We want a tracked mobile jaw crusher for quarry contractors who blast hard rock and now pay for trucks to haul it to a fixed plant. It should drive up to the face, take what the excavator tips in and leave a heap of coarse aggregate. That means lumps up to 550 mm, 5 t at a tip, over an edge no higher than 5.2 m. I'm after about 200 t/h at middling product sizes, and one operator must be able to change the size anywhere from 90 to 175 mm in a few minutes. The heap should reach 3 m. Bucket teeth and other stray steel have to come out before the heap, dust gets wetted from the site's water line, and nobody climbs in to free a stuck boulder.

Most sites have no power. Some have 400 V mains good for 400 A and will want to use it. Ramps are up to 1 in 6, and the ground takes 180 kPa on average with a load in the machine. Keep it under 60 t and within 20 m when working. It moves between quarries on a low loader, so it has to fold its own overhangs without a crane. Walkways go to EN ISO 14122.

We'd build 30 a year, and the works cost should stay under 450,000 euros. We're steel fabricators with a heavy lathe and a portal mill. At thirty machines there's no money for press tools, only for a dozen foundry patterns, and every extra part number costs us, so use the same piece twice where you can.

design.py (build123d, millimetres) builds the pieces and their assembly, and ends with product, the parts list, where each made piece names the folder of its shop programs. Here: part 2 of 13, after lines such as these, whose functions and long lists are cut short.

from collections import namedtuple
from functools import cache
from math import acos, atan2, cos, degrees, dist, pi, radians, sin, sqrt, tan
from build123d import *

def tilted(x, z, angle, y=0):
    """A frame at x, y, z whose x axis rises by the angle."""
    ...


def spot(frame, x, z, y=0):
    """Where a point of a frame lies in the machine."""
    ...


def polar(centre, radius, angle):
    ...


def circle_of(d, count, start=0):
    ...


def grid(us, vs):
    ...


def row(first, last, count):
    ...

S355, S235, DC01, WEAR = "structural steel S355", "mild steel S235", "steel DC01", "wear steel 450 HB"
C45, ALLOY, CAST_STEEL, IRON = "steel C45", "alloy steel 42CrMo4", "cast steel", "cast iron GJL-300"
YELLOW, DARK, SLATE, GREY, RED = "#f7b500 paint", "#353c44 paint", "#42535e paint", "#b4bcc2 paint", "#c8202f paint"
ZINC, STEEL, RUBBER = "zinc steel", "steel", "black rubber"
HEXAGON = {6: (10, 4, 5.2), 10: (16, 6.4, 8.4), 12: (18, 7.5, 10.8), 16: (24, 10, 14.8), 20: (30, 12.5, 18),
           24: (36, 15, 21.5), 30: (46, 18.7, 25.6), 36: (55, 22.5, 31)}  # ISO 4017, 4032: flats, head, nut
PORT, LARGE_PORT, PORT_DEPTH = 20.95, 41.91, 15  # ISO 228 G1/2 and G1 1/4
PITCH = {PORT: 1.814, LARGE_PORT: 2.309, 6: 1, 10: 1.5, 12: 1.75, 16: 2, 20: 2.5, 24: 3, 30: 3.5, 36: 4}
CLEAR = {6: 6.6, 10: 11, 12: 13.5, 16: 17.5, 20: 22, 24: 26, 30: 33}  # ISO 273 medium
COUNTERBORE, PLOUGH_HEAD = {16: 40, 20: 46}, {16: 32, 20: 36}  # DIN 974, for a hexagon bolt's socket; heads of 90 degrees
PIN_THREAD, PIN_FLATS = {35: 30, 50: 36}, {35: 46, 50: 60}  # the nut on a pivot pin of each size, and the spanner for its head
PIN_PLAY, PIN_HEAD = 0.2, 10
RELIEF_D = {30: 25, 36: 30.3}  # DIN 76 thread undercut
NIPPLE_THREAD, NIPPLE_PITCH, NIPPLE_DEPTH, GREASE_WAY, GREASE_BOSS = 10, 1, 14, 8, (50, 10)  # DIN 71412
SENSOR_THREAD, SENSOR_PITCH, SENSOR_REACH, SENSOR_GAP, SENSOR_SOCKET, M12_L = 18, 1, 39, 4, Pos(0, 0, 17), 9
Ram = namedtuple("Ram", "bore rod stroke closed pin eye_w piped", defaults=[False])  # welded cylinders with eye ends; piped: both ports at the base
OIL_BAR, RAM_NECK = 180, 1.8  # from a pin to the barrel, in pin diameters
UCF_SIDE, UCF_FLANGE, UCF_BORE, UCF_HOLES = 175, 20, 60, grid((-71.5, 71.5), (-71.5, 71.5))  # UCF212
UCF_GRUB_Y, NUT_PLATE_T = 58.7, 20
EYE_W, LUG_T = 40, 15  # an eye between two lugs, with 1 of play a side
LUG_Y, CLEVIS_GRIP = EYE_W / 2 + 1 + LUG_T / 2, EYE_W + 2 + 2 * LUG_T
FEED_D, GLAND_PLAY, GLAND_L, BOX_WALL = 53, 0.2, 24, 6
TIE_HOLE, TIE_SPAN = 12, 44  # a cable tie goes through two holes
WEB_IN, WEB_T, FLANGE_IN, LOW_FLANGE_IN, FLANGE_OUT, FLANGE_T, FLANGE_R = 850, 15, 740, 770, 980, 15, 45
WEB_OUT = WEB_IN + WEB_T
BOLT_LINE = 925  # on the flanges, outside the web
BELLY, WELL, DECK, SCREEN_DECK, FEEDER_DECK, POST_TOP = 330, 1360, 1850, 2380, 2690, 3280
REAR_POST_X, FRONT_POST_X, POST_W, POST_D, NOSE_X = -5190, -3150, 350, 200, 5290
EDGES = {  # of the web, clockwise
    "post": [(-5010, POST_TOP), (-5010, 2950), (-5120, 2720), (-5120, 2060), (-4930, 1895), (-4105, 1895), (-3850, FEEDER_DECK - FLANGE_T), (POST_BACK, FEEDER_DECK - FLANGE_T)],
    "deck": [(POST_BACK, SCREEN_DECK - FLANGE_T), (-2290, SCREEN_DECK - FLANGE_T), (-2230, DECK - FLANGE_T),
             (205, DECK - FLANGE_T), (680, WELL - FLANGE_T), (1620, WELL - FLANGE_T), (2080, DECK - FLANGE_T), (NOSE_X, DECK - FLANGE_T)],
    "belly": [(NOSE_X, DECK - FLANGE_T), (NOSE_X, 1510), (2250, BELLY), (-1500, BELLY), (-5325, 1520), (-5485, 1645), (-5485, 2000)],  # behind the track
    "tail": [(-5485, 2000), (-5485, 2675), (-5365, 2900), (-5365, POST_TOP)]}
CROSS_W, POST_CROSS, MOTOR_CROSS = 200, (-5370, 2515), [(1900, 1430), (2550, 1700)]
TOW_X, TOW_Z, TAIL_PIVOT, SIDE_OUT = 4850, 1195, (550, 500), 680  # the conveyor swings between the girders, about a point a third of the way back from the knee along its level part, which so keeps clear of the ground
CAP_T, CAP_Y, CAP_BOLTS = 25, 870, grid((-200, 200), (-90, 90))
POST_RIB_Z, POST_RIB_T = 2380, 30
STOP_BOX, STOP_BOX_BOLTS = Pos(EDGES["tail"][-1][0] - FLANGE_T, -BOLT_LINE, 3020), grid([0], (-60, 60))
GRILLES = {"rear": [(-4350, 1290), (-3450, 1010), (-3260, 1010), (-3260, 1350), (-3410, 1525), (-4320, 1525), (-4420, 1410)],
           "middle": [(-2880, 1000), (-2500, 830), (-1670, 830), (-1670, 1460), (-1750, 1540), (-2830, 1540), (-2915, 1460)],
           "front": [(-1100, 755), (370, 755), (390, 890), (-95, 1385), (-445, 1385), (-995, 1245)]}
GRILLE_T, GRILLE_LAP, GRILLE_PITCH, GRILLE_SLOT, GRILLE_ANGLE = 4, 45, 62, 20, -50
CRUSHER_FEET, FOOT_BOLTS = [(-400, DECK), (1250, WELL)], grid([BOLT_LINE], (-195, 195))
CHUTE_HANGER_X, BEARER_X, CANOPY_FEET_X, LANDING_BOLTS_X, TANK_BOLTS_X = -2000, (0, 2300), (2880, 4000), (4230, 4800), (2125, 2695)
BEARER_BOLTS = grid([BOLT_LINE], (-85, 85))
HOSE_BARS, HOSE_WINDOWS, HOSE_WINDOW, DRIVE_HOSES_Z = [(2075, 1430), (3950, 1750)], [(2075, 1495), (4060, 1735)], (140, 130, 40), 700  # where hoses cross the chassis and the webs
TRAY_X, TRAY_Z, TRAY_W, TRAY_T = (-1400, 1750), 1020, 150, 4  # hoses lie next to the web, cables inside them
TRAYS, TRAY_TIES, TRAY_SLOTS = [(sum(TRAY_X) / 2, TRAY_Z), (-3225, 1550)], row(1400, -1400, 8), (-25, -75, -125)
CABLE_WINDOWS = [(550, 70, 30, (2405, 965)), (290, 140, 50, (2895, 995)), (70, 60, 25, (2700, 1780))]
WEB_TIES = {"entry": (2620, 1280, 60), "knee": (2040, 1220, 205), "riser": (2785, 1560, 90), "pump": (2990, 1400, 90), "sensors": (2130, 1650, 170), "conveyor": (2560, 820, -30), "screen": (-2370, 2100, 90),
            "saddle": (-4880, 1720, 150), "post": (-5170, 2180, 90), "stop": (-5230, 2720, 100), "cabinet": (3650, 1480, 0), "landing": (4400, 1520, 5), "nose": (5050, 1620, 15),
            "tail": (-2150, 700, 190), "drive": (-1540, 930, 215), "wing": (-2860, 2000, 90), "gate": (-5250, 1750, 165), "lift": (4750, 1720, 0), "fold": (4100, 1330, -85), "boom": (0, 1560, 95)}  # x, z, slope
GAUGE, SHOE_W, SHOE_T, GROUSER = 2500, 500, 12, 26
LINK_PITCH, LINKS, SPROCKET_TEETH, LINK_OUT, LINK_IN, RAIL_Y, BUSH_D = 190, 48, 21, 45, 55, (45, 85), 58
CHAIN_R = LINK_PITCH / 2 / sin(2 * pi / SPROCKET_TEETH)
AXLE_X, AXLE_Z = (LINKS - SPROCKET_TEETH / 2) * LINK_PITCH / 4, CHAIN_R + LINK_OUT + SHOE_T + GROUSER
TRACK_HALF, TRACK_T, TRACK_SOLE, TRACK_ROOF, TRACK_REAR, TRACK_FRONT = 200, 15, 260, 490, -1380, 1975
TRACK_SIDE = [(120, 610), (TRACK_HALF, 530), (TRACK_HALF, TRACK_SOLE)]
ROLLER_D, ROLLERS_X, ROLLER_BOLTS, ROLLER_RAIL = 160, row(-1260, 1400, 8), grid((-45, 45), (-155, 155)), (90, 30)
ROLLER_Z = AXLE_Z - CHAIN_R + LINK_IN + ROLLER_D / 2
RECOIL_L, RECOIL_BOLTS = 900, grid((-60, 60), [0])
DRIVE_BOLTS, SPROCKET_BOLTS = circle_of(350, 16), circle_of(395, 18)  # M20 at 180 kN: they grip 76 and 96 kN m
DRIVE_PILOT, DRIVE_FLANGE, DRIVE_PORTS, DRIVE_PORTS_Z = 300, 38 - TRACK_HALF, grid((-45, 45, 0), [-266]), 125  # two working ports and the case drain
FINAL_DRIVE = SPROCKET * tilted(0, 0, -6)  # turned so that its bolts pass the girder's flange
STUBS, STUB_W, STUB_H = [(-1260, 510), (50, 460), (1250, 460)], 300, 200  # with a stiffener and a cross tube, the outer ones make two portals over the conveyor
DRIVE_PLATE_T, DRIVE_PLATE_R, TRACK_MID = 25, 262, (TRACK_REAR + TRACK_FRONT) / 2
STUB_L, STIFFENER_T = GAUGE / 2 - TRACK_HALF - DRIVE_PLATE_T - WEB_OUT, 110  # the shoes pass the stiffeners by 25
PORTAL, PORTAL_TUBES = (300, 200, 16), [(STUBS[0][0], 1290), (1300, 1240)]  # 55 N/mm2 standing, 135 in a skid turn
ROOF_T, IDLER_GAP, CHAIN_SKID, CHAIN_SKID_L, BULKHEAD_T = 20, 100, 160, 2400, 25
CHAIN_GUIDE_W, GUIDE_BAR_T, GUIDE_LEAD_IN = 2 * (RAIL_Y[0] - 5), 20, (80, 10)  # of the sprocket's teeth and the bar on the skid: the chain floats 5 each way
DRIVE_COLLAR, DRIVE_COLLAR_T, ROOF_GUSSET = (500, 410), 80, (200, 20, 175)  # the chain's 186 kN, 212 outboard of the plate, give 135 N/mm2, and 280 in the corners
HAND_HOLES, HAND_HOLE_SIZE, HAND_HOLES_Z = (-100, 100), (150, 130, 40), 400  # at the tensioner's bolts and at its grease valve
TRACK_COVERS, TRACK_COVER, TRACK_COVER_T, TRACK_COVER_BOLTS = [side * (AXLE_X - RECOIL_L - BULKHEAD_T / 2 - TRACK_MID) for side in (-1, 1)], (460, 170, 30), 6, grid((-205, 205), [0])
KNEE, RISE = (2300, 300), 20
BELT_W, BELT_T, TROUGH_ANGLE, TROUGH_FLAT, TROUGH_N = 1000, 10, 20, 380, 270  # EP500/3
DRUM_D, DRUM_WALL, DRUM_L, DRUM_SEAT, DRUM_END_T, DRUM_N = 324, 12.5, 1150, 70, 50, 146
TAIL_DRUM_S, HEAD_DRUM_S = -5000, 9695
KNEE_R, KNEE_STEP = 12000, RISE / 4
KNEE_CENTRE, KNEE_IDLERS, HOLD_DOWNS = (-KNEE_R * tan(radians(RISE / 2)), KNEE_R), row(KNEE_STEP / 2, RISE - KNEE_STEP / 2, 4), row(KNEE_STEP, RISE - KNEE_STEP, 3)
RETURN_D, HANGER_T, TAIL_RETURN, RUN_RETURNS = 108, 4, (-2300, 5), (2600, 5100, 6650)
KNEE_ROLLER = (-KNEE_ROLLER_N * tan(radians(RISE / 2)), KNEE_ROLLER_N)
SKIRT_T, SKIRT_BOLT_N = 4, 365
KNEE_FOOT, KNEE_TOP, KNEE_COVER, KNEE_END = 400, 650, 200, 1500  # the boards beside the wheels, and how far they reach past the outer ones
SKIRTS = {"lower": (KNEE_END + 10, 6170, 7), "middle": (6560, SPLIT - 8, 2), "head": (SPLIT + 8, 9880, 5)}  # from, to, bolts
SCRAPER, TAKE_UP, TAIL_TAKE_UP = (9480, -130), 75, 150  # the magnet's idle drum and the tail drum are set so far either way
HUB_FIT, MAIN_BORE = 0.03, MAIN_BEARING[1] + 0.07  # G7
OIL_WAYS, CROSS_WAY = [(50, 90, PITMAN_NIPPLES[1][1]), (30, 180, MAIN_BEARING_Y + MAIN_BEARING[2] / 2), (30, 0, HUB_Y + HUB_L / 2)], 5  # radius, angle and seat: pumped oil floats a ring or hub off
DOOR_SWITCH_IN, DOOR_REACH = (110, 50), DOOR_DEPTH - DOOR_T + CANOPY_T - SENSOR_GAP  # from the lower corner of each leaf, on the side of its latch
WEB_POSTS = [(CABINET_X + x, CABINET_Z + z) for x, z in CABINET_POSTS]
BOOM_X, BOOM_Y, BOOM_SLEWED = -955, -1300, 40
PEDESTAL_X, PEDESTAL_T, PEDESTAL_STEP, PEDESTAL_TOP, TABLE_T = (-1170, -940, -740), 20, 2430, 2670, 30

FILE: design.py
PEDESTAL_HEAD = [(1500, PEDESTAL_STEP), (1500, PEDESTAL_TOP), (1100, PEDESTAL_TOP), (780, 1950), (780, DECK), (FLANGE_OUT + 20, DECK)]
SLEW_FOOT, SLEW_H, SLEW_RANGE = PEDESTAL_TOP + TABLE_T, 100, (-110, 60)
SLEW_BOLTS, TURRET_BOLTS = circle_of(360, 8, 22.5), circle_of(400, 8, 22.5)  # M20 at 180 kN; the hoist's 45 kN m pull on one with 62
TURRET_FOOT, TURRET_T, ARM_LUG_T = SLEW_FOOT + SLEW_H + TABLE_T, 25, 40
BOOM_HALF, BOOM_T, ROCKER_T = 100, 12, 20
ARM_HALF = BOOM_HALF + 1 + BOOM_T
TURRET_HALF = ROCKER_HALF = ARM_HALF + 1 + ROCKER_T
FOOT_HALF = TURRET_HALF - TURRET_T - 1  # over the bosses of the boom's foot
BOOM_FOOT, BOOM_KNEE, HAMMER_PIVOT = (-260, 2990), (330, 4530), (1665, 4995)
BOOM_PIN, BOOM_HUB, BOOM_BUSH, BUSH_PRESS = 50, 80, (55, 60), 0.08  # every pivot turns in two greased bushes, at 30 N/mm2 at most
BOOM_RAM = Ram(80, 45, 340, 830, BOOM_PIN, EYE_W)  # two hoist the boom, one tilts the hammer
HOIST_BASE, HOIST_EYE, HOIST_Y, HOIST_BOSS, HOIST_RANGE = (-20, 2900), (95, 3930), 185, 90, (-20, 45)
ARM_RAM, ARM_BASE, ARM_EYE, ARM_RANGE = Ram(80, 45, 320, 680, BOOM_PIN, EYE_W), (-165, 3940), (60, 4590), (0, 75)
TILT_BASE, TILT_EYE, TILT_RANGE = (560, 4730), (1245, 5320), (-10, 95)
ROCKER_PIVOT, ROCKER_TIE, LINK_END = (1320, 4880), (1268, 5090), (1580, 5210)
BOOM_BACK = [(255, 4520), (-205, 3750), (-308, 3070)]
HAMMER_AT, CRADLE_T, HAMMER_FLANGE, HAMMER_BOLTS = tilted(1775, 5130, 9), 25, (360, 380, 20), grid((-155, 155), (-150, 0, 150))
HAMMER_L, HAMMER_NOSE, CHISEL_D, CHISEL_TIP, CHISEL_STROKE, BLOW_JOULES = 815, 1000, 68, 1455, 40, 600
RETAINER_X, RETAINER_W, CHISEL_FLAT = 750, 60, 24  # a cross key lies in a flat of the chisel, and keeps it in and from turning
BOOM_VALVE, BOOM_VALVE_W, BOOM_VALVE_BOLTS = Pos(-230, BOOM_Y, 2545), 240, grid((-5, 70), [0])
BOOM_STOP, BOOM_STOP_SOCKET = (120, -80), Pos(120, BOOM_VALVE_W / 2, 50) * Rot(-90, 0, 0)
BOOM_PORTS = {name: [tilted(-160, z, 180, y) for z in (60, 130)] for name, y in zip(("hammer", "tilt", "arm", "near hoist", "far hoist", "slew"), row(-100, 100, 6))}  # each mouth looks along its x
BOOM_FEEDS, SLEW_PORTS, HAMMER_PORTS = [Pos(20, BOOM_VALVE_W / 2, z) * Rot(0, 0, 90) for z in (90, 150)], [Pos(293, y, 56) for y in (235, 285)], [tilted(380, -150, -90, y) for y in (-50, 50)]
BOOM_TIES, ARM_BELLY, ARM_TIES = [(1, 380, 0), (1, 110, 0), (0, 560, -50)], [(735, 4512), (1560, 4892)], (180, 440)  # for the hoses: on which leg of the back, how far along and across

# ---- Walkway, landing and ladders, EN ISO 14122
WALK_X, WALK_IN, WALK_OUT, WALK_Z, WALK_T, TOE_TOP = (-180, 2600), 1220, 1750, 2050, 5, 2185
RAIL_D, RAIL_WALL, RAIL_BEND, KNEE_RAIL_D, RAIL_TOP, KNEE_RAIL, RAIL_POSTS_X = 42.4, 2.6, 90, 33.7, WALK_Z + 1100, 2715, row(400, 2500, 3)
RAIL_OUT, SOCKET_Z, SOCKET_T, SOCKET_BOLTS_Z = WALK_OUT + WALK_T + 50, 2125, 12, (-50, 50)
Ladder = namedtuple("Ladder", "x top foot first pitch steps")  # top, foot: distance from the middle, and height
SIDE_LADDER, FRONT_LADDER = Ladder(100, (1800, 1990), (2060, 540), 1890, 255, 6), Ladder(sum(LANDING_BOLTS_X) / 2, (1045, 2005), (1815, 340), 1870, 233, 7)
LADDER_W, STRINGER_T, STRINGER_W, STEP_W, LADDER_BOLTS = 500, 8, 110, 100, grid((-170, -90), [-50])
LANDING_T, LANDING_LEGS_Y, LANDING_GAP, TOE_H = 8, 815, 15, 100
HAND_HOLD, HAND_HOLE, HAND_HOLD_Z = 70, 40, (1110, 1850)
LADDER_RAIL_D, LADDER_RAIL_BEND, RAIL_NOTCH, RAIL_END, RAIL_IN = 33.7, 70, 42.5, WALK_X[1] + 50, 1380
LADDER_HAND_RAIL, LADDER_GRIP = [(1700, -20), (1700, 230), (2370, 300), (2370, 100), (1900, -20)], [(1060, -20), (1060, 140), (1310, 140), (1310, -20)]
HAND_RAIL = [(RAIL_POSTS_X[0], -RAIL_OUT, SOCKET_Z - 90), (RAIL_POSTS_X[0], -RAIL_OUT, RAIL_TOP), (RAIL_END, -RAIL_OUT, RAIL_TOP), (RAIL_END, -RAIL_IN, RAIL_TOP),
             (RAIL_END, -RAIL_IN, KNEE_RAIL), (RAIL_END, -RAIL_OUT, KNEE_RAIL), (RAIL_POSTS_X[-1] + 14, -RAIL_OUT, KNEE_RAIL)]


# ---- Sketches
def rim(corners):
    """A closed outline through corners (u, v) or (u, v, radius)."""
    if isinstance(corners, Wire):
        return corners
    stops = []
    for before, corner, after in zip([corners[-1], *corners], corners, [*corners[1:], corners[0]]):
        at, radius = Vector(*corner[:2]), corner[2] if len(corner) > 2 else 0
        if radius:
            back, on = (Vector(*before[:2]) - at).normalized(), (Vector(*after[:2]) - at).normalized()
            half = radians(back.get_angle(on)) / 2
            stops.append([at + back * (radius / tan(half)), at + (back + on).normalized() * (radius / sin(half) - radius), at + on * (radius / tan(half))])
        else:
            stops.append([at])
    return joined(stops)


def joined(stops):
    """Points and three-point arcs, joined by lines into a closed outline."""
    edges = []
    for stop, after in zip(stops, [*stops[1:], stops[0]]):
        if len(stop) == 3:
            edges.append(Edge.make_three_point_arc(*stop))
        if (after[0] - stop[-1]).length > 1e-5:
            edges.append(Edge.make_line(stop[-1], after[0]))
    return Wire(edges)


def wrap(*rounds):
    """The outline that a cord takes round circles (u, v, radius), counter-clockwise; a negative radius presses it in."""
    normals = [degrees(atan2(b[1] - a[1], b[0] - a[0]) - acos((a[2] - b[2]) / dist(a[:2], b[:2]))) for a, b in zip(rounds, [*rounds[1:], rounds[0]])]
    stops = []
    for (u, v, radius), arrive, leave in zip(rounds, [normals[-1], *normals], normals):
        turn = (leave - arrive) % 360 - 360 * (radius < 0)
        stops.append([Vector(*polar((u, v), radius, arrive + turn * part)) for part in ((0, 0.5, 1) if radius else (0,))])
    return joined(stops)


def oblong(u0, u1, v0, v1, radius=0):
    return [(u0, v0, radius), (u1, v0, radius), (u1, v1, radius), (u0, v1, radius)]


def centred(width, height, radius=0, at=(0, 0)):
    return oblong(at[0] - width / 2, at[0] + width / 2, at[1] - height / 2, at[1] + height / 2, radius)


def disc(d, at=(0, 0)):
    return Wire.make_circle(d / 2, Plane((*at, 0)))


def slot(a, b, width):
    return wrap((*a, width / 2), (*b, width / 2))


def holes(d, places):
    return [disc(d, at) for at in places]


def sketch(outline, *openings):
    """A flat shape: its outline, less holes, slots and windows."""
    with BuildSketch() as flat:
        add(Face(rim(outline)))
        if openings:
            add([Face(rim(opening)) for opening in openings], mode=Mode.SUBTRACT)
    return flat.sketch


def patches(*outlines):
    """Several flat shapes as one sketch."""
    return Sketch([Face(rim(outline)) for outline in outlines])


def beside(path, by, closed=False):
    """The path moved to its left."""
    points = [Vector(*corner[:2]) for corner in path]
    ways = [(b - a).normalized() for a, b in zip(points, [*points[1:], *points[:closed]])]
    lefts = [Vector(-way.Y, way.X) for way in ways]
    pairs = zip([lefts[-1 if closed else 0], *lefts], lefts if closed else [*lefts, lefts[-1]])
    return [tuple(point + (a + b) * (by / (1 + a.dot(b))))[:2] for point, (a, b) in zip(points, pairs)]


def folded(path, t, radius=None):
    """The section of a sheet that lies to the left of the path, bent to an inside radius; the path's own side comes first."""
    radius = radius or t * (1.5 if t < 12 else 2.25)
    left = [(b[0] - a[0]) * (c[1] - b[1]) > (b[1] - a[1]) * (c[0] - b[0]) for a, b, c in zip(path, path[1:], path[2:])]
    own = [(*at, r) for at, r in zip(path, [0, *(radius + t * turn for turn in left), 0])]
    other = [(*at, r) for at, r in zip(beside(path, t), [0, *(radius + t * (not turn) for turn in left), 0])]
    return own + other[::-1]


def rounded(corners, radius):
    return [(u, v, radius) for u, v in corners]


def hollow(width, height, wall):
    """EN 10219 rectangular hollow section."""
    return sketch(centred(width, height, 2 * wall), centred(width - 2 * wall, height - 2 * wall, wall))


# ---- Features, added to the piece that is being built
CUT = Mode.SUBTRACT


def extrude_x(shape, x0, x1, mode=Mode.ADD):
    """A sketch in y, z."""
    extrude(Plane.YZ.offset(x0) * shape, amount=x1 - x0, dir=(1, 0, 0), mode=mode)


def extrude_y(shape, y0, y1, mode=Mode.ADD):
    """A sketch in x, z."""
    extrude(Plane.XZ.offset(-y0) * shape, amount=y1 - y0, dir=(0, 1, 0), mode=mode)


def extrude_z(shape, z0, z1, mode=Mode.ADD):
    """A sketch in x, y."""
    extrude(Plane.XY.offset(z0) * shape, amount=z1 - z0, dir=(0, 0, 1), mode=mode)


def plate(shape, t, mode=Mode.ADD):
    """A sketch in x, z, half of t to each side."""
    extrude_y(shape, -t / 2, t / 2, mode)


def turned(profile, axis=Axis.Y, mode=Mode.ADD):
    """A profile of (radius, length along the axis), revolved."""
    radial = Vector(0, 0, 1) if abs(axis.direction.Z) < 0.5 else Vector(1, 0, 0)
    revolve(Plane(axis.position, x_dir=radial, z_dir=radial.cross(axis.direction)) * sketch(profile), axis, mode=mode)


def steps(start, *lengths, bore=0):
    """The profile of a stepped round piece: (diameter, where it ends) in turn."""
    profile = [(bore / 2, start)]
    for d, end in lengths:
        profile += [(d / 2, profile[-1][1]), (d / 2, end)]
    return [*profile, (bore / 2, profile[-1][1])]


def block(x0, x1, y0, y1, z0, z1, mode=Mode.ADD):
    with Locations((x0, y0, z0)):
        Box(x1 - x0, y1 - y0, z1 - z0, align=Align.MIN, mode=mode)


def rounds(d, places, axis, start, end, mode=Mode.ADD):
    """Bosses along "x", "y" or "z"; places are on the other two axes, in their order."""
    mid = (start + end) / 2
    with Locations(*[{"x": Pos(mid, u, v) * Rot(0, 90, 0), "y": Pos(u, mid, v) * Rot(90, 0, 0), "z": Pos(u, v, mid)}[axis] for u, v in places]):
        Cylinder(d / 2, abs(end - start), mode=mode)


def drill(d, places, axis, start, end):
    rounds(d, places, axis, start, end, CUT)


def pointed_hole(d, mouth, depth):
    """A blind hole down the z axis of a place, which ends in the drill's point."""
    with BuildPart(mode=Mode.PRIVATE) as tool:
        turned([(0, -depth - 0.3 * d), (d / 2, -depth), (d / 2, 0), (0, 0)], Axis.Z)
    add(tool.part.moved(mouth), mode=CUT)


def core_out(x0, x1, y0, y1, z0, z1, radius):
    """A pocket of a casting, rounded in all its corners."""
    with BuildPart(mode=Mode.PRIVATE) as core:
        block(x0, x1, y0, y1, z0, z1)
        fillet(core.edges(), radius)
    add(core.part, mode=CUT)


def grease_ways(places, outside, bore):
    """Bosses on top of a housing, each tapped for a grease line and drilled through to the bearing's groove."""
    top = outside / 2 + GREASE_BOSS[1]
    rounds(GREASE_BOSS[0], places, "z", (outside + bore) / 4, top)
    drill(NIPPLE_THREAD, places, "z", top - NIPPLE_DEPTH, top)
    drill(GREASE_WAY, places, "z", bore / 2 - 1, top)


def tie_holes(*ties):
    """Two holes across the cable's way at each u, v and slope."""
    return [disc(TIE_HOLE, polar(at, TIE_SPAN / 2, slope + turn)) for *at, slope in ties for turn in (-90, 90)]


def terminal_room(inlet):
    """Hollows a terminal box, and sets a gland on it."""
    with Locations(inlet.place):
        rounds(1.3 * inlet.d + 10, ORIGIN, "x", -1, GLAND_L)
        block(-inlet.depth, -BOX_WALL, -inlet.width / 2, inlet.width / 2, -inlet.height / 2, inlet.height / 2, CUT)
        drill(inlet.d + GLAND_PLAY, ORIGIN, "x", -BOX_WALL, GLAND_L)


def round_socket(place):
    """An M23 socket whose mouth looks along x."""
    with Locations(place):
        rounds(36, ORIGIN, "x", -16, 0)
        drill(28.4, ORIGIN, "x", -12, 0)
        rounds(20, ORIGIN, "x", -12, -1)


def m12_socket(place):
    """It stands on the place, and its mouth looks along z."""
    with Locations(place):
        rounds(12, ORIGIN, "z", 0, M12_L)
        drill(8.2, ORIGIN, "z", 0, M12_L)
        rounds(1, circle_of(5, 4, 45), "z", 0, M12_L - 0.5)


def hose_ports(d, *places):
    """Each mouth looks along its x."""
    with Locations(*places):
        drill(d, ORIGIN, "x", -PORT_DEPTH, 0)


def tie_drillings(places, t, lanes=(0,)):
    """Through a folded plate, on both sides of each lane; the bundles run along x, on the face that looks along z."""
    with Locations(*places):
        drill(TIE_HOLE, grid([0], sorted({lane + side * TIE_SPAN / 2 for lane in lanes for side in (-1, 1)})), "z", -t, 0)


def bent_tube(path, d, wall, radius):
    with BuildLine() as line:
        FilletPolyline(*path, radius=radius)
    section = sketch(disc(d), disc(d - 2 * wall)) if wall else sketch(disc(d))
    sweep(Plane(path[0], z_dir=Vector(path[1]) - Vector(path[0])) * section, line.wire())


def tray(width, height, depth, t):
    """A sheet in x, z with its face at y = 0 and its four edges folded toward +y; the corners are relieved."""
    u, v, relief = width / 2, height / 2, 3 * t
    extrude_z(sketch(folded([(-u, depth), (-u, 0), (u, 0), (u, depth)], t)), relief - v, v - relief)
    extrude_x(sketch(folded([(depth, v), (0, v), (0, -v), (depth, -v)], t)), relief - u, u - relief)


# ---- The parts list: each make_ function says what its piece is made of, or what is bought
PIECES = {}
ORIGIN = [(0, 0)]


def title(make):
    return make.__name__[5:].replace("_", " ").capitalize()


def listed(entry):
    def enter(make):
        PIECES[title(make)] = entry if "bought" in entry else {"folder": make.__name__[5:], **entry}
        return make
    return enter


def made(material, finish, **more):
    return listed({"material": material, "finish": finish, **more})


def bought(name, finish, kg, material="steel", **more):
    return listed({"bought": name, "material": material, "finish": finish, "grams": round(1000 * kg), **more})


def tapped(d, places, axis, start, end, male=False):
    """Threads, placed as drill() places its holes."""
    def point(u, v, along):
        return {"x": [along, u, v], "y": [u, along, v], "z": [u, v, along]}[axis]
    return [{"male": male, "d": d, "pitch": PITCH[d], "from": point(u, v, start), "to": point(u, v, end)} for u, v in places]


# ---- Standard parts and families of pieces. Bolts are of class 8.8, from M16 up of 10.9; every bolt, nut and screwed pin gets medium thread locker, as the whole machine shakes.
@cache
def make_bolt(d, length):
    # ISO 4017
    flats, head, _ = HEXAGON[d]
    with BuildPart() as piece:
        extrude_z(sketch(circle_of(2 * flats / sqrt(3), 6)), 0, head)
        rounds(d, ORIGIN, "z", -length, 0)
    return piece.part


@cache
def make_cap_screw(d, length):
    # ISO 4762
    with BuildPart() as piece:
        turned(steps(-length, (d, 0), (HEXAGON[d][0], d)), Axis.Z)
        extrude_z(sketch(circle_of(d, 6)), d / 2, d, CUT)
    return piece.part


@cache
def make_nut(d):
    # ISO 4032
    flats, _, height = HEXAGON[d]
    with BuildPart() as piece:
        extrude_z(sketch(circle_of(2 * flats / sqrt(3), 6), disc(d)), 0, height)
    return piece.part


@cache
def make_plough_bolt(d, length):
    with BuildPart() as piece:
        turned([(0, -length), (d / 2, -length), (d / 2, (d - PLOUGH_HEAD[d]) / 2), (PLOUGH_HEAD[d] / 2, 0), (0, 0)], Axis.Z)
    return piece.part


def countersinks(d, places, face, sunk, side=1):
    """Seats for plough bolts in a face that looks along y; the heads lie so far under it."""
    mouth = PLOUGH_HEAD[d] / 2 + sunk
    for x, z in places:
        turned([(0, side * (face - mouth)), (mouth, side * face), (0, side * face)], Axis((x, 0, z), (0, 1, 0)), CUT)


def bolt_kit(d, length, places, axis, level):
    """The bolts that are sold with a bought unit are drawn as part of it"""
    with Locations(*heads(HOME, places, axis, level)):
        add(make_bolt(d, length))


def pivot_pin(d, grip, hub=0):
    """A headed pin with spanner flats; its nut seats on the shoulder at the end of the grip. hub: the half width of one whose two bushes it greases."""
    size = PIN_THREAD[d]
    shank, head, thread, neck, pitch = (d - PIN_PLAY) / 2, d / 2 + PIN_HEAD, size / 2, RELIEF_D[size] / 2, PITCH[size]
    tip, slope = -grip - HEXAGON[size][2] // 1 - 6, thread - neck
    with BuildPart() as piece:
        turned([(0, tip), (neck, tip), (thread, tip + slope), (thread, -grip - 1.5 * pitch - slope), (neck, -grip - 1.5 * pitch), (neck, -grip), (shank - 0.5, -grip), (shank, 2 - grip),
                (shank, 0), (head, 0), (head, PIN_HEAD - 1), (head - 1, PIN_HEAD), (0, PIN_HEAD)], Axis.Z)
        for side in (-1, 1):
            extrude_z(sketch(centred(10, 2 * d, at=(side * (PIN_FLATS[d] / 2 + 5), 0))), 0, PIN_HEAD, CUT)
        if hub:
            levels = [side * (hub - BOOM_BUSH[1] / 2) - grip / 2 for side in (-1, 1)]
            drill(NIPPLE_THREAD, ORIGIN, "z", PIN_HEAD - NIPPLE_DEPTH, PIN_HEAD)
            pointed_hole(GREASE_WAY, Pos(0, 0, PIN_HEAD), PIN_HEAD + CROSS_WAY - levels[0])
            drill(CROSS_WAY, grid([0], levels), "y", 0, d)
    return piece.part


def sleeve(outside, bore, length, lead_in=0):
    with BuildPart() as piece:
        turned(steps(-length / 2, (outside, length / 2), bore=bore))
        if lead_in:
            chamfer(piece.edges().filter_by(GeomType.CIRCLE), lead_in)
    return piece.part


def ram_name(ram):
    return f"hydraulic cylinder {ram.bore}/{ram.rod} x {ram.stroke}, {ram.closed} closed, bushed eye ends for {ram.pin} mm pins, load valve, {OIL_BAR} bar"


def ram_eye(ram, way):
    plate(sketch(wrap((0, 0, ram.pin), *[(way * (RAM_NECK * ram.pin + 2), side * way * 0.5 * ram.pin, 0) for side in (-1, 1)]), disc(ram.pin)), ram.eye_w)


def ram_ports(ram):
    base = RAM_NECK * ram.pin + 24
    return [(base, 0), (base + 36 if ram.piped else ram.closed - base - 40, 0)]


def ram_port_floor(ram):
    return ram.bore / 2 + 5.5


def ram_barrel(ram):
    """The rear pin lies along y at the origin, the rod leaves toward +x, the ports face +z."""
    neck, tube = RAM_NECK * ram.pin, ram.bore + 15
    front = ram.closed - neck - 12
    ports = ram_ports(ram)
    with BuildPart() as piece:
        turned([(0, neck), (tube / 2 - 3, neck), (tube / 2, neck + 3), (tube / 2, front - 3), (tube / 2 - 3, front), (0, front)], Axis.X)
        ram_eye(ram, 1)
        rounds(29, ports, "z", 0, tube / 2 + 10)
        if ram.piped:
            rounds(14, [(0, tube / 2 + 5)], "x", ports[1][0], front - 44)
            drill(9, [(0, tube / 2 + 5)], "x", ports[1][0], front - 47)
        drill(PORT, ports, "z", ram_port_floor(ram), tube / 2 + 14)
        drill(8, ram_ports(ram._replace(piped=False)), "z", 0, tube / 2 + 4)
        turned(steps(neck + 20, (ram.bore, front - 48), (ram.rod + 0.1, front)), Axis.X, CUT)
    return piece.part


def ram_rod(ram):
    """The rod's pin lies along y at the origin, the piston toward -x."""
    tail = RAM_NECK * ram.pin + 22 - ram.closed
    with BuildPart() as piece:
        turned(steps(tail, (ram.rod, tail + 8), (ram.bore - 0.1, tail + 44), (ram.rod, -RAM_NECK * ram.pin)), Axis.X)
        ram_eye(ram, -1)
    return piece.part


def finned(d, count, depth):
    """The section of a motor's housing."""
    return [polar((0, 0), d / 2 - depth * low, 360 * (k + part) / count) for k in range(count) for part, low in ((-0.2, 1), (-0.1, 0), (0.1, 0), (0.2, 1))]


def motor_feet(motor):
    return grid((-motor.c, -motor.c - motor.b), (-motor.a / 2, motor.a / 2))


def motor_case(motor, inlet):
    """The shaft lies along x, with its shoulder at the origin."""
    front, back, toe = -0.14 * motor.dia, 0.4 * motor.dia - motor.long, motor.a / 2 + 1.4 * motor.hole
    with BuildPart() as piece:
        extrude_x(sketch(finned(motor.dia, 28, 0.06 * motor.dia)), back, front)
        turned(steps(front, (0.92 * motor.dia, -0.05 * motor.dia), (0.4 * motor.dia, -1)), Axis.X)
        turned([(0, -motor.long), (motor.dia / 2, -motor.long, 0.06 * motor.dia), (motor.dia / 2, back), (0, back)], Axis.X)  # fan cowl
        for side in (-1, 1):
            foot = [(0.24 * motor.dia, -motor.h), (toe, -motor.h), (toe, motor.foot - motor.h), (0.32 * motor.dia, motor.foot - motor.h), (0.32 * motor.dia, -0.25 * motor.dia), (0.24 * motor.dia, -0.25 * motor.dia)]
            extrude_x(sketch([(side * y, z) for y, z in foot]), -motor.c - motor.b - 1.5 * motor.hole, 1.5 * motor.hole - motor.c)
        extrude_z(sketch(centred(motor.box, motor.box, 20, (front - 0.62 * motor.box, 0))), 0.35 * motor.dia, motor.top)  # terminal box
        terminal_room(inlet)
        drill(motor.hole, motor_feet(motor), "z", -motor.h, motor.foot - motor.h)
        drill(motor.d + 10.2, ORIGIN, "x", back - 1, 0)
    return piece.part


def motor_shaft(motor):
    with BuildPart() as piece:
        turned(steps(0.4 * motor.dia - motor.long, (motor.d + 10, 0), (motor.d - HUB_FIT, motor.e)), Axis.X)
        block(5, motor.e - 5, (HUB_FIT - motor.key[0]) / 2, (motor.key[0] - HUB_FIT) / 2, 0, motor.d / 2 + motor.key[1])
        drill(20, ORIGIN, "x", motor.e - 42, motor.e)
    return piece.part


def box_tube(width, height, wall, length, axis):
    """A sawn hollow section about the origin."""
    with BuildPart() as piece:
        {"x": extrude_x, "y": extrude_y, "z": extrude_z}[axis](hollow(width, height, wall), -length / 2, length / 2)
    return piece.part


UCF = "housed insert bearing, bore 60, triple-lip seals: in a flange with four bolts M16x45, 143 square, or a weld-on take-up frame with screw"


@bought(UCF, DARK, 4.2, "cast iron", threads=tapped(16, UCF_HOLES, "y", 0, UCF_FLANGE - 45, True))
def make_flange_bearing():
    with BuildPart() as piece:
        extrude_y(sketch(centred(UCF_SIDE, UCF_SIDE, 16)), 0, UCF_FLANGE)
        bolt_kit(16, 45, UCF_HOLES, "y", UCF_FLANGE)
        turned([(0, UCF_FLANGE), (67.5, UCF_FLANGE), (62.5, 48), (0, 48)])
        drill(75.7, ORIGIN, "y", 0, 48)
    return piece.part


@made(S355, YELLOW)
def make_nut_plate():
    # Inside a thin side, it takes the bolts of a flange bearing, and the shaft comes out through its slot
    with BuildPart() as piece:
        extrude_y(sketch(centred(UCF_SIDE + 20, UCF_SIDE + 20, 20), slot((-UCF_SIDE, 0), (0, 0), DRUM_SEAT + 6), *holes(16, UCF_HOLES)), -NUT_PLATE_T, 0)
    return piece.part


def take_up(travel):
    """The screw pushes the housing along its two guides toward +x, and a nut locks it"""
    back = -UCF_SIDE / 2 - travel - 20
    with BuildPart() as piece:
        extrude_y(sketch(oblong(back, UCF_SIDE / 2 + travel, -100, 100, 5), oblong(back + 20, 2 * UCF_SIDE, -75, 75)), 0, 44)
        extrude_y(sketch(centred(UCF_SIDE - 30, 160, 10)), 4, 40)
        turned([(0, 40), (67.5, 40), (62.5, 48), (0, 48)])
        rounds(20, [(24, 0)], "x", back - travel - 20, 0)
        for start, height in ((back, HEXAGON[20][2]), (back - travel - 20, HEXAGON[20][1])):
            extrude_x(sketch([(y + 24, z) for y, z in circle_of(34.6, 6)]), start - height, start)
        drill(75.7, ORIGIN, "y", 0, 48)
    return piece.part


@bought(UCF, DARK, 11)
def make_take_up_bearing():
    return take_up(TAKE_UP)


@bought(UCF, DARK, 14)
def make_tail_bearing():
    return take_up(TAIL_TAKE_UP)


@bought(UCF, "bright steel", 0.68, threads=tapped(10, [(0, UCF_GRUB_Y)], "z", 37.8, UCF_BORE / 2))
def make_flange_bearing_ring():
    with BuildPart() as piece:
        turned(steps(3.6, (75.6, 68.7), bore=UCF_BORE))
        drill(10, [(0, UCF_GRUB_Y)], "z", 0, 40)
    return piece.part


@listed({"bought": "ISO4026 M10x10"})
def make_grub_screw():
    with BuildPart() as piece:
        turned([(0, -10), (3.5, -10), (5, -8.5), (5, 0), (0, 0)], Axis.Z)
        extrude_z(sketch(circle_of(5.8, 6)), -4, 0, CUT)
    return piece.part


@bought("cone-head lubricating nipple, straight, thread M10x1, spanner 11", ZINC, 0.006, "zinc steel", threads=[{**tapped(NIPPLE_THREAD, ORIGIN, "z", -5.5, 0, True)[0], "pitch": NIPPLE_PITCH}])
def make_grease_nipple():
    with BuildPart() as piece:
        extrude_z(sketch(circle_of(12.7, 6)), 0, 3)
        turned([(0, -5.5), (4.4, -5.5), (5, -4.9), (5, 3), (3, 3), (2.45, 4.4), (2.45, 5.8), (3.25, 6.8), (3.25, 7.9), (1.6, 10.5), (0, 10.5)], Axis.Z)
        drill(2, ORIGIN, "z", -5.5, 10.5)
    return piece.part


def sensor(reach):
    """Its nut bears at z = 0, and it senses toward -z."""
    with BuildPart() as piece:
        turned(steps(-reach, (16.6, 7 - reach), (SENSOR_THREAD, 7), (16.6, SENSOR_SOCKET.position.Z)), Axis.Z)
        extrude_z(sketch(circle_of(27.7, 6)), 0, 4)
        m12_socket(SENSOR_SOCKET)
    return piece.part


def stud(d, pitch, length):
    """A male thread below z = 0."""
    return [{"male": True, "d": d, "pitch": pitch, "from": [0, 0, -length], "to": [0, 0, 0]}]


@bought("inductive sensor M18, non-flush, 8 mm, PNP 24 V, plug M12, with lock nut", "nickel", 0.065, "brass", threads=stud(SENSOR_THREAD, SENSOR_PITCH, SENSOR_REACH - 7))
def make_speed_sensor():
    return sensor(SENSOR_REACH)


@bought("door interlock: fail-safe inductive switch M18, 8 mm, 24 V, two safe outputs, plug M12, with lock nut", "nickel", 0.05, "brass", threads=stud(SENSOR_THREAD, SENSOR_PITCH, DOOR_REACH - 7))
def make_door_switch():
    # Behind the doors of the engine and of the switchgear
    return sensor(DOOR_REACH)


@made(ALLOY, ZINC)
def make_clevis_pin():
    return pivot_pin(35, CLEVIS_GRIP)


@made(S355, YELLOW)
def make_lifting_lug():
    with BuildPart() as piece:
        plate(sketch(wrap((0, 45, 35), (-55, 0, 0), (55, 0, 0)), disc(32, (0, 45))), 20)
    return piece.part


# ---- Chassis
def grille_bolts(outline):
    corners = beside(outline, GRILLE_LAP / 2, closed=True)
    return corners[::2] if len(corners) % 2 else [corners[k] for k in (0, 1, 3, 5)]


def deck_holes():
    """What is bolted to the top flanges: x, distance from the middle, hole."""
    return ([(x + along, out, CLEAR[30]) for x, _ in CRUSHER_FEET for out, along in FOOT_BOLTS] + [(CHUTE_HANGER_X + x, BOLT_LINE, 16) for x in (-60, 60)]
            + [(x, BOLT_LINE, 16) for x in (*[x + along for x in BEARER_X for _, along in BEARER_BOLTS], *CANOPY_FEET_X, *LANDING_BOLTS_X, *TANK_BOLTS_X)])


def flange(edge, inner=FLANGE_IN, drilled=False):
    """Each hole has its like across the web, so that one piece serves both girders."""
    path, mid = EDGES[edge], (inner + FLANGE_OUT) / 2
    with BuildPart() as piece:
        plate(sketch(folded(path, FLANGE_T, FLANGE_R)), FLANGE_OUT - inner)
        if edge == "tail":
            drill(CLEAR[12], [(side * (BOLT_LINE - mid), STOP_BOX.position.Z + z) for _, z in STOP_BOX_BOLTS for side in (-1, 1)], "x", STOP_BOX.position.X, path[-1][0])
        for x, out, d in deck_holes() if drilled else []:
            if path[0][0] < x < path[-1][0]:
                drill(d, [(x, out - mid), (x, mid - out)], "z", WELL - FLANGE_T, DECK)
    return piece.part


@made(S355, DARK)
def make_girder_web():
    outline = [corner for edge, path in EDGES.items() for corner in folded(path, FLANGE_T, FLANGE_R)[edge in ("belly", "tail"):len(path)]]
    with BuildPart() as piece:
        plate(sketch(outline, disc(50, TAIL_PIVOT), *holes(30.5, WEB_POSTS), *[rounded(beside(grille, GRILLE_LAP, closed=True), 30) for grille in GRILLES.values()],
                     *[hole for grille in GRILLES.values() for hole in holes(10, grille_bolts(grille))], centred(166, 80, 25, (30 - AXLE_X, DRIVE_HOSES_Z)),
                     *[centred(*HOSE_WINDOW, at) for at in HOSE_WINDOWS], *[centred(*window) for window in CABLE_WINDOWS], *tie_holes(*WEB_TIES.values())), WEB_T)
    return piece.part


@made(S235, DARK)
def make_hose_tray():
    # Inside each girder
    with BuildPart() as piece:
        extrude_x(sketch(folded([(0, 0), (-TRAY_W, 0), (-TRAY_W, 70)], TRAY_T)), (TRAY_X[0] - TRAY_X[1]) / 2, (TRAY_X[1] - TRAY_X[0]) / 2)
        extrude_z(patches(*[slot((x - 20, y), (x + 20, y), 12) for x, y in grid(TRAY_TIES, TRAY_SLOTS)]), -TRAY_T, 0, CUT)  # for ties, and to drain
    return piece.part


@made(S355, DARK)
def make_guide_bar():
    # One lies on each track's skid, between the rails of the chain; two more lead the near side's hoses across the chassis
    run, rise = GUIDE_LEAD_IN
    end = [(WEB_IN - run, -CHAIN_GUIDE_W / 2), (WEB_IN, rise - CHAIN_GUIDE_W / 2), (WEB_IN, CHAIN_GUIDE_W / 2 - rise), (WEB_IN - run, CHAIN_GUIDE_W / 2)]
    with BuildPart() as piece:
        extrude_z(sketch(end + [(-x, -y) for x, y in end]), -GUIDE_BAR_T, 0)
    return piece.part


@made(S355, DARK)
def make_post_flange():
    return flange("post")


@made(S355, DARK)
def make_deck_flange():
    return flange("deck", drilled=True)


@made(S355, DARK)
def make_belly_flange():
    return flange("belly", LOW_FLANGE_IN)


@made(S355, DARK)
def make_tail_flange():
    return flange("tail")

@made(S355, DARK)
def make_cross_tube():
    return box_tube(CROSS_W, CROSS_W, 10, 2 * WEB_IN, "y")


@made(S355, DARK)
def make_hopper_post():
    return box_tube(POST_W, POST_D, 10, POST_TOP - SCREEN_DECK, "z")


@made(S355, DARK)
def make_post_cap():
    with BuildPart() as piece:
        extrude_z(sketch(centred(460, 260, 20), *holes(20, CAP_BOLTS)), 0, CAP_T)
    return piece.part


@made(S355, DARK)
def make_post_rib():
    # Across the rear post, from flange to flange
    with BuildPart() as piece:
        extrude_z(sketch(oblong(EDGES["tail"][0][0], EDGES["post"][2][0], (WEB_OUT - FLANGE_OUT) / 2, (FLANGE_OUT - WEB_OUT) / 2)), POST_RIB_Z - POST_RIB_T, POST_RIB_Z)
    return piece.part


@made(S355, DARK)
def make_track_stub():
    return box_tube(STUB_W, STUB_H, 12, STUB_L, "y")


@made(S355, DARK)
def make_web_stiffener():
    # A solid bar from a track stub up to the portal's tube
    with BuildPart() as piece:
        extrude_z(sketch(centred(STUB_W, STIFFENER_T)), STUB_H / 2, WELL - FLANGE_T - STUBS[2][1])
    return piece.part


@made(S355, DARK)
def make_portal_tube():
    return box_tube(*PORTAL, 2 * WEB_IN, "y")


@made(S355, DARK)
def make_tow_bracket():
    (x1, z1), (x0, z0) = beside(EDGES["belly"], FLANGE_T)[1:3]
    front, rear = [(x, z0 + (z1 - z0) * (x - x0) / (x1 - x0)) for x in (5190, 4560)]
    with BuildPart() as piece:
        plate(sketch([rear, (rear[0], TOW_Z), (TOW_X - 110, TOW_Z, 20), (TOW_X, TOW_Z - 180, 60), (TOW_X + 110, TOW_Z, 20), (front[0], TOW_Z, 30), front], disc(55, (TOW_X, TOW_Z - 65)), disc(40, (TOW_X + 130, TOW_Z + 70))), 25)
    return piece.part


@made(S355, DARK)
def make_tail_pivot_boss():
    return sleeve(100, 50, WEB_IN - SIDE_OUT - 1)


def grille(outline):
    """Slanting slots, each as long as the field allows."""
    field, way, slots = beside(outline, GRILLE_LAP + 10, closed=True), Vector(*polar((0, 0), 1, GRILLE_ANGLE)), []
    across = [x * -way.Y + z * way.X for x, z in field]
    for level in range(round(min(across)) + 30, round(max(across)) - 10, GRILLE_PITCH):
        cuts = [(a[0] + (b[0] - a[0]) * (level - u) / (v - u), a[1] + (b[1] - a[1]) * (level - u) / (v - u))
                for a, b, u, v in zip(field, field[1:] + field[:1], across, across[1:] + across[:1]) if (u < level) != (v < level)]
        slots.append(slot(*cuts, GRILLE_SLOT))
    with BuildPart() as piece:
        plate(sketch(rounded(outline, 25), *slots, *holes(CLEAR[10], grille_bolts(outline))), GRILLE_T)
    return piece.part


@made(S235, YELLOW)
def make_rear_grille():
    return grille(GRILLES["rear"])


@made(S235, YELLOW)
def make_middle_grille():
    return grille(GRILLES["middle"])


@made(S235, YELLOW)
def make_front_grille():
    return grille(GRILLES["front"])


# ---- Tracks
def chain_pins():
    """Counter-clockwise from under the sprocket."""
    straight, pins = 2 * AXLE_X / LINK_PITCH, []
    for k in range(LINKS // 2):
        pins.append((k * LINK_PITCH - AXLE_X, -CHAIN_R) if k < straight else polar((AXLE_X, 0), CHAIN_R, (k - straight) * 720 / SPROCKET_TEETH - 90))
    return pins + [(-x, -z) for x, z in pins]


@made(S355, DARK)
def make_track_side():
    # The tensioner's hand holes have their like toward the other end, where the box is cleaned out, so that one piece serves both tracks.
    with BuildPart() as piece:
        extrude_x(sketch(folded(TRACK_SIDE, TRACK_T, FLANGE_R)), TRACK_REAR - TRACK_MID, TRACK_FRONT - TRACK_MID)
        extrude_y(patches(*[centred(*HAND_HOLE_SIZE, (x + u, HAND_HOLES_Z)) for x, u in grid(TRACK_COVERS, HAND_HOLES)]), TRACK_HALF, TRACK_HALF + TRACK_T, CUT)
        drill(10, [(x + u, HAND_HOLES_Z) for x in TRACK_COVERS for u, _ in TRACK_COVER_BOLTS], "y", TRACK_HALF, TRACK_HALF + TRACK_T)
    return piece.part


@made(S235, DARK)
def make_track_cover():
    # Over each pair of hand holes
    with BuildPart() as piece:
        extrude_y(sketch(centred(*TRACK_COVER), *holes(CLEAR[10], TRACK_COVER_BOLTS)), 0, TRACK_COVER_T)
    return piece.part


@made(S355, DARK)
def make_track_drive_plate():
    bolts = [spot(FINAL_DRIVE, *at) for at in DRIVE_BOLTS]
    with BuildPart() as piece:
        plate(sketch(wrap((-AXLE_X, AXLE_Z, DRIVE_PLATE_R), (TRACK_REAR, TRACK_SOLE, 0), (TRACK_FRONT, TRACK_SOLE, 0), (TRACK_FRONT, 580, 0), (-400, 580, 0)),
                     disc(DRIVE_PILOT, (-AXLE_X, AXLE_Z)), *holes(CLEAR[20], [(at.X, at.Z) for at in bolts])), DRIVE_PLATE_T)
    return piece.part


@made(S355, DARK)
def make_drive_collar():
    # It rings the drive's flange, and boxes its plate in up to the closed end of the track frame
    outside, inside = DRIVE_COLLAR
    with BuildPart() as piece:
        plate(sketch(wrap((-AXLE_X, AXLE_Z, outside / 2), (TRACK_REAR, TRACK_SOLE, 0), (TRACK_REAR, TRACK_ROOF + ROOF_T, 0)), disc(inside, (-AXLE_X, AXLE_Z))), DRIVE_COLLAR_T)
    return piece.part


@made(S355, DARK)
def make_track_roof():
    # Its forked end and the roller rails guide the idler's yoke from above and below. Its rear end runs out as a gusset on the drive's collar.
    collar, (reach, toe, radius) = DRIVE_COLLAR_T - TRACK_HALF, ROOF_GUSSET
    gusset = [(TRACK_REAR, collar + toe, radius), (TRACK_REAR - reach, collar + toe), (TRACK_REAR - reach, collar), (TRACK_REAR, collar)]
    with BuildPart() as piece:
        extrude_z(sketch(oblong(TRACK_REAR, TRACK_FRONT, -TRACK_HALF, TRACK_HALF) + gusset, disc(20, gusset[-1]), oblong(-TRACK_REAR, 2 * TRACK_FRONT, -IDLER_GAP, IDLER_GAP, 40)), -ROOF_T / 2, ROOF_T / 2)
    return piece.part


@made(S355, DARK)
def make_chain_skid():
    return box_tube(CHAIN_SKID, CHAIN_SKID, 8, CHAIN_SKID_L, "x")


@made(S355, DARK)
def make_roller_rail():
    with BuildPart() as piece:
        extrude_z(sketch(oblong(TRACK_REAR, TRACK_FRONT, -ROLLER_RAIL[0] / 2, ROLLER_RAIL[0] / 2), *holes(16, [(x + u, 0) for x in ROLLERS_X for u, _ in ROLLER_BOLTS[::2]])), 0, ROLLER_RAIL[1])
    return piece.part


@made(S355, DARK)
def make_recoil_bulkhead():
    # A second one closes the rear end of the frame.
    with BuildPart() as piece:
        extrude_x(sketch(oblong(-TRACK_HALF, TRACK_HALF, TRACK_SOLE + ROLLER_RAIL[1] - AXLE_Z, TRACK_ROOF - AXLE_Z), *holes(CLEAR[20], RECOIL_BOLTS)), -BULKHEAD_T, 0)
    return piece.part


@bought("sealed bottom track roller, single flange, for 190 pitch, with its four bolts M16x55 10.9", DARK, 32.5, threads=tapped(16, ROLLER_BOLTS, "z", TRACK_SOLE - ROLLER_Z, 67, True))
def make_track_roller():
    with BuildPart() as piece:
        turned(steps(-180, (56, -107), (190, -RAIL_Y[1] - 2), (ROLLER_D, -35), (120, 35), (ROLLER_D, RAIL_Y[1] + 2), (190, 107), (56, 180)))
        for y in (-155, 155):
            extrude_y(sketch([(-28, 0), (28, 0), (28, 12), (65, 12), (65, TRACK_SOLE - ROLLER_Z), (-65, TRACK_SOLE - ROLLER_Z), (-65, 12), (-28, 12)]), y - 25, y + 25)
        bolt_kit(16, 55, ROLLER_BOLTS, "-z", 12)
    return piece.part


@bought("track idler with yoke, recoil spring and grease tensioner, for 190 pitch", DARK, 150, threads=tapped(20, RECOIL_BOLTS, "x", -RECOIL_L, 30 - RECOIL_L))
def make_idler_yoke():
    coils = [corner for k in range(7) for corner in ((60, -810 + 60 * k), (90, -780 + 60 * k, 18))]
    with BuildPart() as piece:
        turned([(0, -RECOIL_L), (80, -RECOIL_L), (80, 40 - RECOIL_L), (60, 40 - RECOIL_L), *coils, (60, -390), (0, -390)], Axis.X)
        extrude_z(sketch([(-390, -199), (90, -199), (90, -112), (-310, -112), (-310, 112), (90, 112), (90, 199), (-390, 199)]), -50, 50)
        for y in (-155.5, 155.5):
            block(-90, 90, y - 43.5, y + 43.5, TRACK_SOLE + ROLLER_RAIL[1] - AXLE_Z, TRACK_ROOF - 2 - AXLE_Z)
        turned(steps(-112, (110, -RAIL_Y[1] - 0.5), (80, RAIL_Y[1] + 0.5), (110, 112)))
        extrude_y(sketch([(x + 65 - RECOIL_L, z) for x, z in circle_of(25.4, 6)]), -120, 120)  # the grease valve, drawn for both hands
        rounds(8, [(65 - RECOIL_L, 0)], "y", -132, 132)
        drill(20, RECOIL_BOLTS, "x", -RECOIL_L, 30 - RECOIL_L)
    return piece.part


@bought("track idler with yoke, recoil spring and grease tensioner, for 190 pitch", DARK, 140)
def make_idler_wheel():
    tread = CHAIN_R * cos(2 * pi / SPROCKET_TEETH) - LINK_IN
    half = [(40.1, RAIL_Y[1]), (75, RAIL_Y[1]), (85, 20), (tread - 35, 20), (tread - 25, RAIL_Y[1]), (tread, RAIL_Y[1]), (tread, RAIL_Y[0] - 3), (tread + 25, RAIL_Y[0] - 6)]
    with BuildPart() as piece:
        turned(half + [(r, -y) for r, y in half[::-1]])
    return piece.part


@bought("planetary track drive with self-shifting two-speed piston motor and spring brake, 60 kN m, 300 bar, with a sprocket of 21 teeth for a pitch of 190", DARK, 150, threads=tapped(20, DRIVE_BOLTS, "y", -TRACK_HALF, DRIVE_FLANGE))
def make_final_drive_case():
    with BuildPart() as piece:
        turned(steps(-268, (240, -TRACK_HALF - DRIVE_PLATE_T), (DRIVE_PILOT - 0.1, -TRACK_HALF), (400, DRIVE_FLANGE), (220, 100)))
        extrude_y(sketch(oblong(-70, 70, 55, DRIVE_PORTS_Z, 8)), -288, -TRACK_HALF - DRIVE_PLATE_T)  # brake valve
        drill(20, DRIVE_BOLTS, "y", -TRACK_HALF, DRIVE_FLANGE)
        drill(PORT, DRIVE_PORTS, "z", DRIVE_PORTS_Z - 15, DRIVE_PORTS_Z)
    return piece.part


@bought("planetary track drive with self-shifting two-speed piston motor and spring brake, 60 kN m, 300 bar, with a sprocket of 21 teeth for a pitch of 190", DARK, 219)
def make_sprocket():
    # With the drive's hub, to which it is bolted
    root = CHAIN_R - BUSH_D / 2
    with BuildPart() as piece:
        plate(sketch(disc(2 * CHAIN_R + 20), *holes(72, circle_of(2 * root + 72, SPROCKET_TEETH, -90))), CHAIN_GUIDE_W)
        for side in (-1, 1):
            drill(2 * root - 60, ORIGIN, "y", side * 25, side * CHAIN_GUIDE_W)
        turned(steps(DRIVE_FLANGE + 2, (330, -55), (450, -25), (330, 130), (290, 145)))
        drill(220.2, ORIGIN, "y", -TRACK_HALF, 100.5)
        bolt_kit(20, 75, SPROCKET_BOLTS, "y", 25)
    return piece.part


@bought("track group, 48 links of 190 pitch with 500 triple-grouser shoes", "#4a4744 paint", 1230)
def make_track_chain():
    pins, half = chain_pins(), LINK_PITCH / 2 - 2
    rail = sketch(beside(pins, -LINK_OUT - 1, closed=True), beside(pins, LINK_IN, closed=True))
    grousers = [corner for x in (-68, 0, 68) for corner in ((x - 13, -SHOE_T), (x - 7, -SHOE_T - GROUSER), (x + 7, -SHOE_T - GROUSER), (x + 13, -SHOE_T))]
    shoe = sketch([(-half, 0), (-half, -SHOE_T), *grousers, (half, -SHOE_T), (half, 0)])
    with BuildSketch() as shoes:
        with Locations(*[Pos(*a) * Rot(0, 0, degrees(atan2(b[1] - a[1], b[0] - a[0]))) * Pos(LINK_PITCH / 2, -LINK_OUT) for a, b in zip(pins, pins[1:] + pins[:1])]):
            add(shoe)
    with BuildPart() as piece:
        extrude_y(rail, *RAIL_Y)
        extrude_y(rail, -RAIL_Y[1], -RAIL_Y[0])
        rounds(BUSH_D, pins, "y", -RAIL_Y[1] - 1, RAIL_Y[1] + 1)
        plate(shoes.sketch, SHOE_W)
    return piece.part


# ---- Main conveyor
def skirt_bolts(name):
    start, end, count = SKIRTS[name]
    return grid(row(start + 450, end - 450, count) if count > 2 else (start + 200, end - 200), [SKIRT_BOLT_N])


def shaft_slot(along):
    """The drum's shaft goes in from the end."""
    return slot((along, DRUM_N), (along * 1.2, DRUM_N), DRUM_SEAT + 6)


def up_run(s, n):
    """A point of the rising part, in the sizes of the level part."""
    return polar(polar((0, 0), s, RISE), n, RISE + 90)


def over_the_knee(start, end, n):
    """A line at one height, from the level part to the rising one."""
    return [(start, n), (-n * tan(radians(RISE / 2)), n), up_run(end, n)]


def on_curve(angle, n, along=0):
    """A point beside the span of the belt's curve that rises by the angle, from its middle."""
    return polar(polar(KNEE_CENTRE, KNEE_R - n, angle - 90), along, angle)


def between_spans(angle, n):
    """Where two spans meet, at an idler set."""
    return polar(KNEE_CENTRE, (KNEE_R - n) / cos(radians(KNEE_STEP / 2)), angle - 90)


def past_the_wheels(n):
    """A line at one height along the curve."""
    return [on_curve(HOLD_DOWNS[0], n, -KNEE_COVER), *[between_spans(angle, n) for angle in KNEE_IDLERS[1:-1]], on_curve(HOLD_DOWNS[-1], n, KNEE_COVER)]


def knee_idlers():
    return [tilted(*between_spans(angle, TROUGH_N), angle) * Pos(0, 0, -TROUGH_N) for angle in KNEE_IDLERS]


def return_strand():
    """The rounds that the belt's inside follows from the tail drum to the knee, and the angle at which it leaves the first two."""
    circles = [((TAIL_DRUM_S, DRUM_N), DRUM_D / 2), (TAIL_RETURN, -RETURN_D / 2 - BELT_T), (KNEE_ROLLER, RETURN_D / 2)]
    return circles, [360 + degrees(atan2(b[1] - a[1], b[0] - a[0]) - acos((ra - rb) / dist(a, b))) for (a, ra), (b, rb) in zip(circles, circles[1:])]
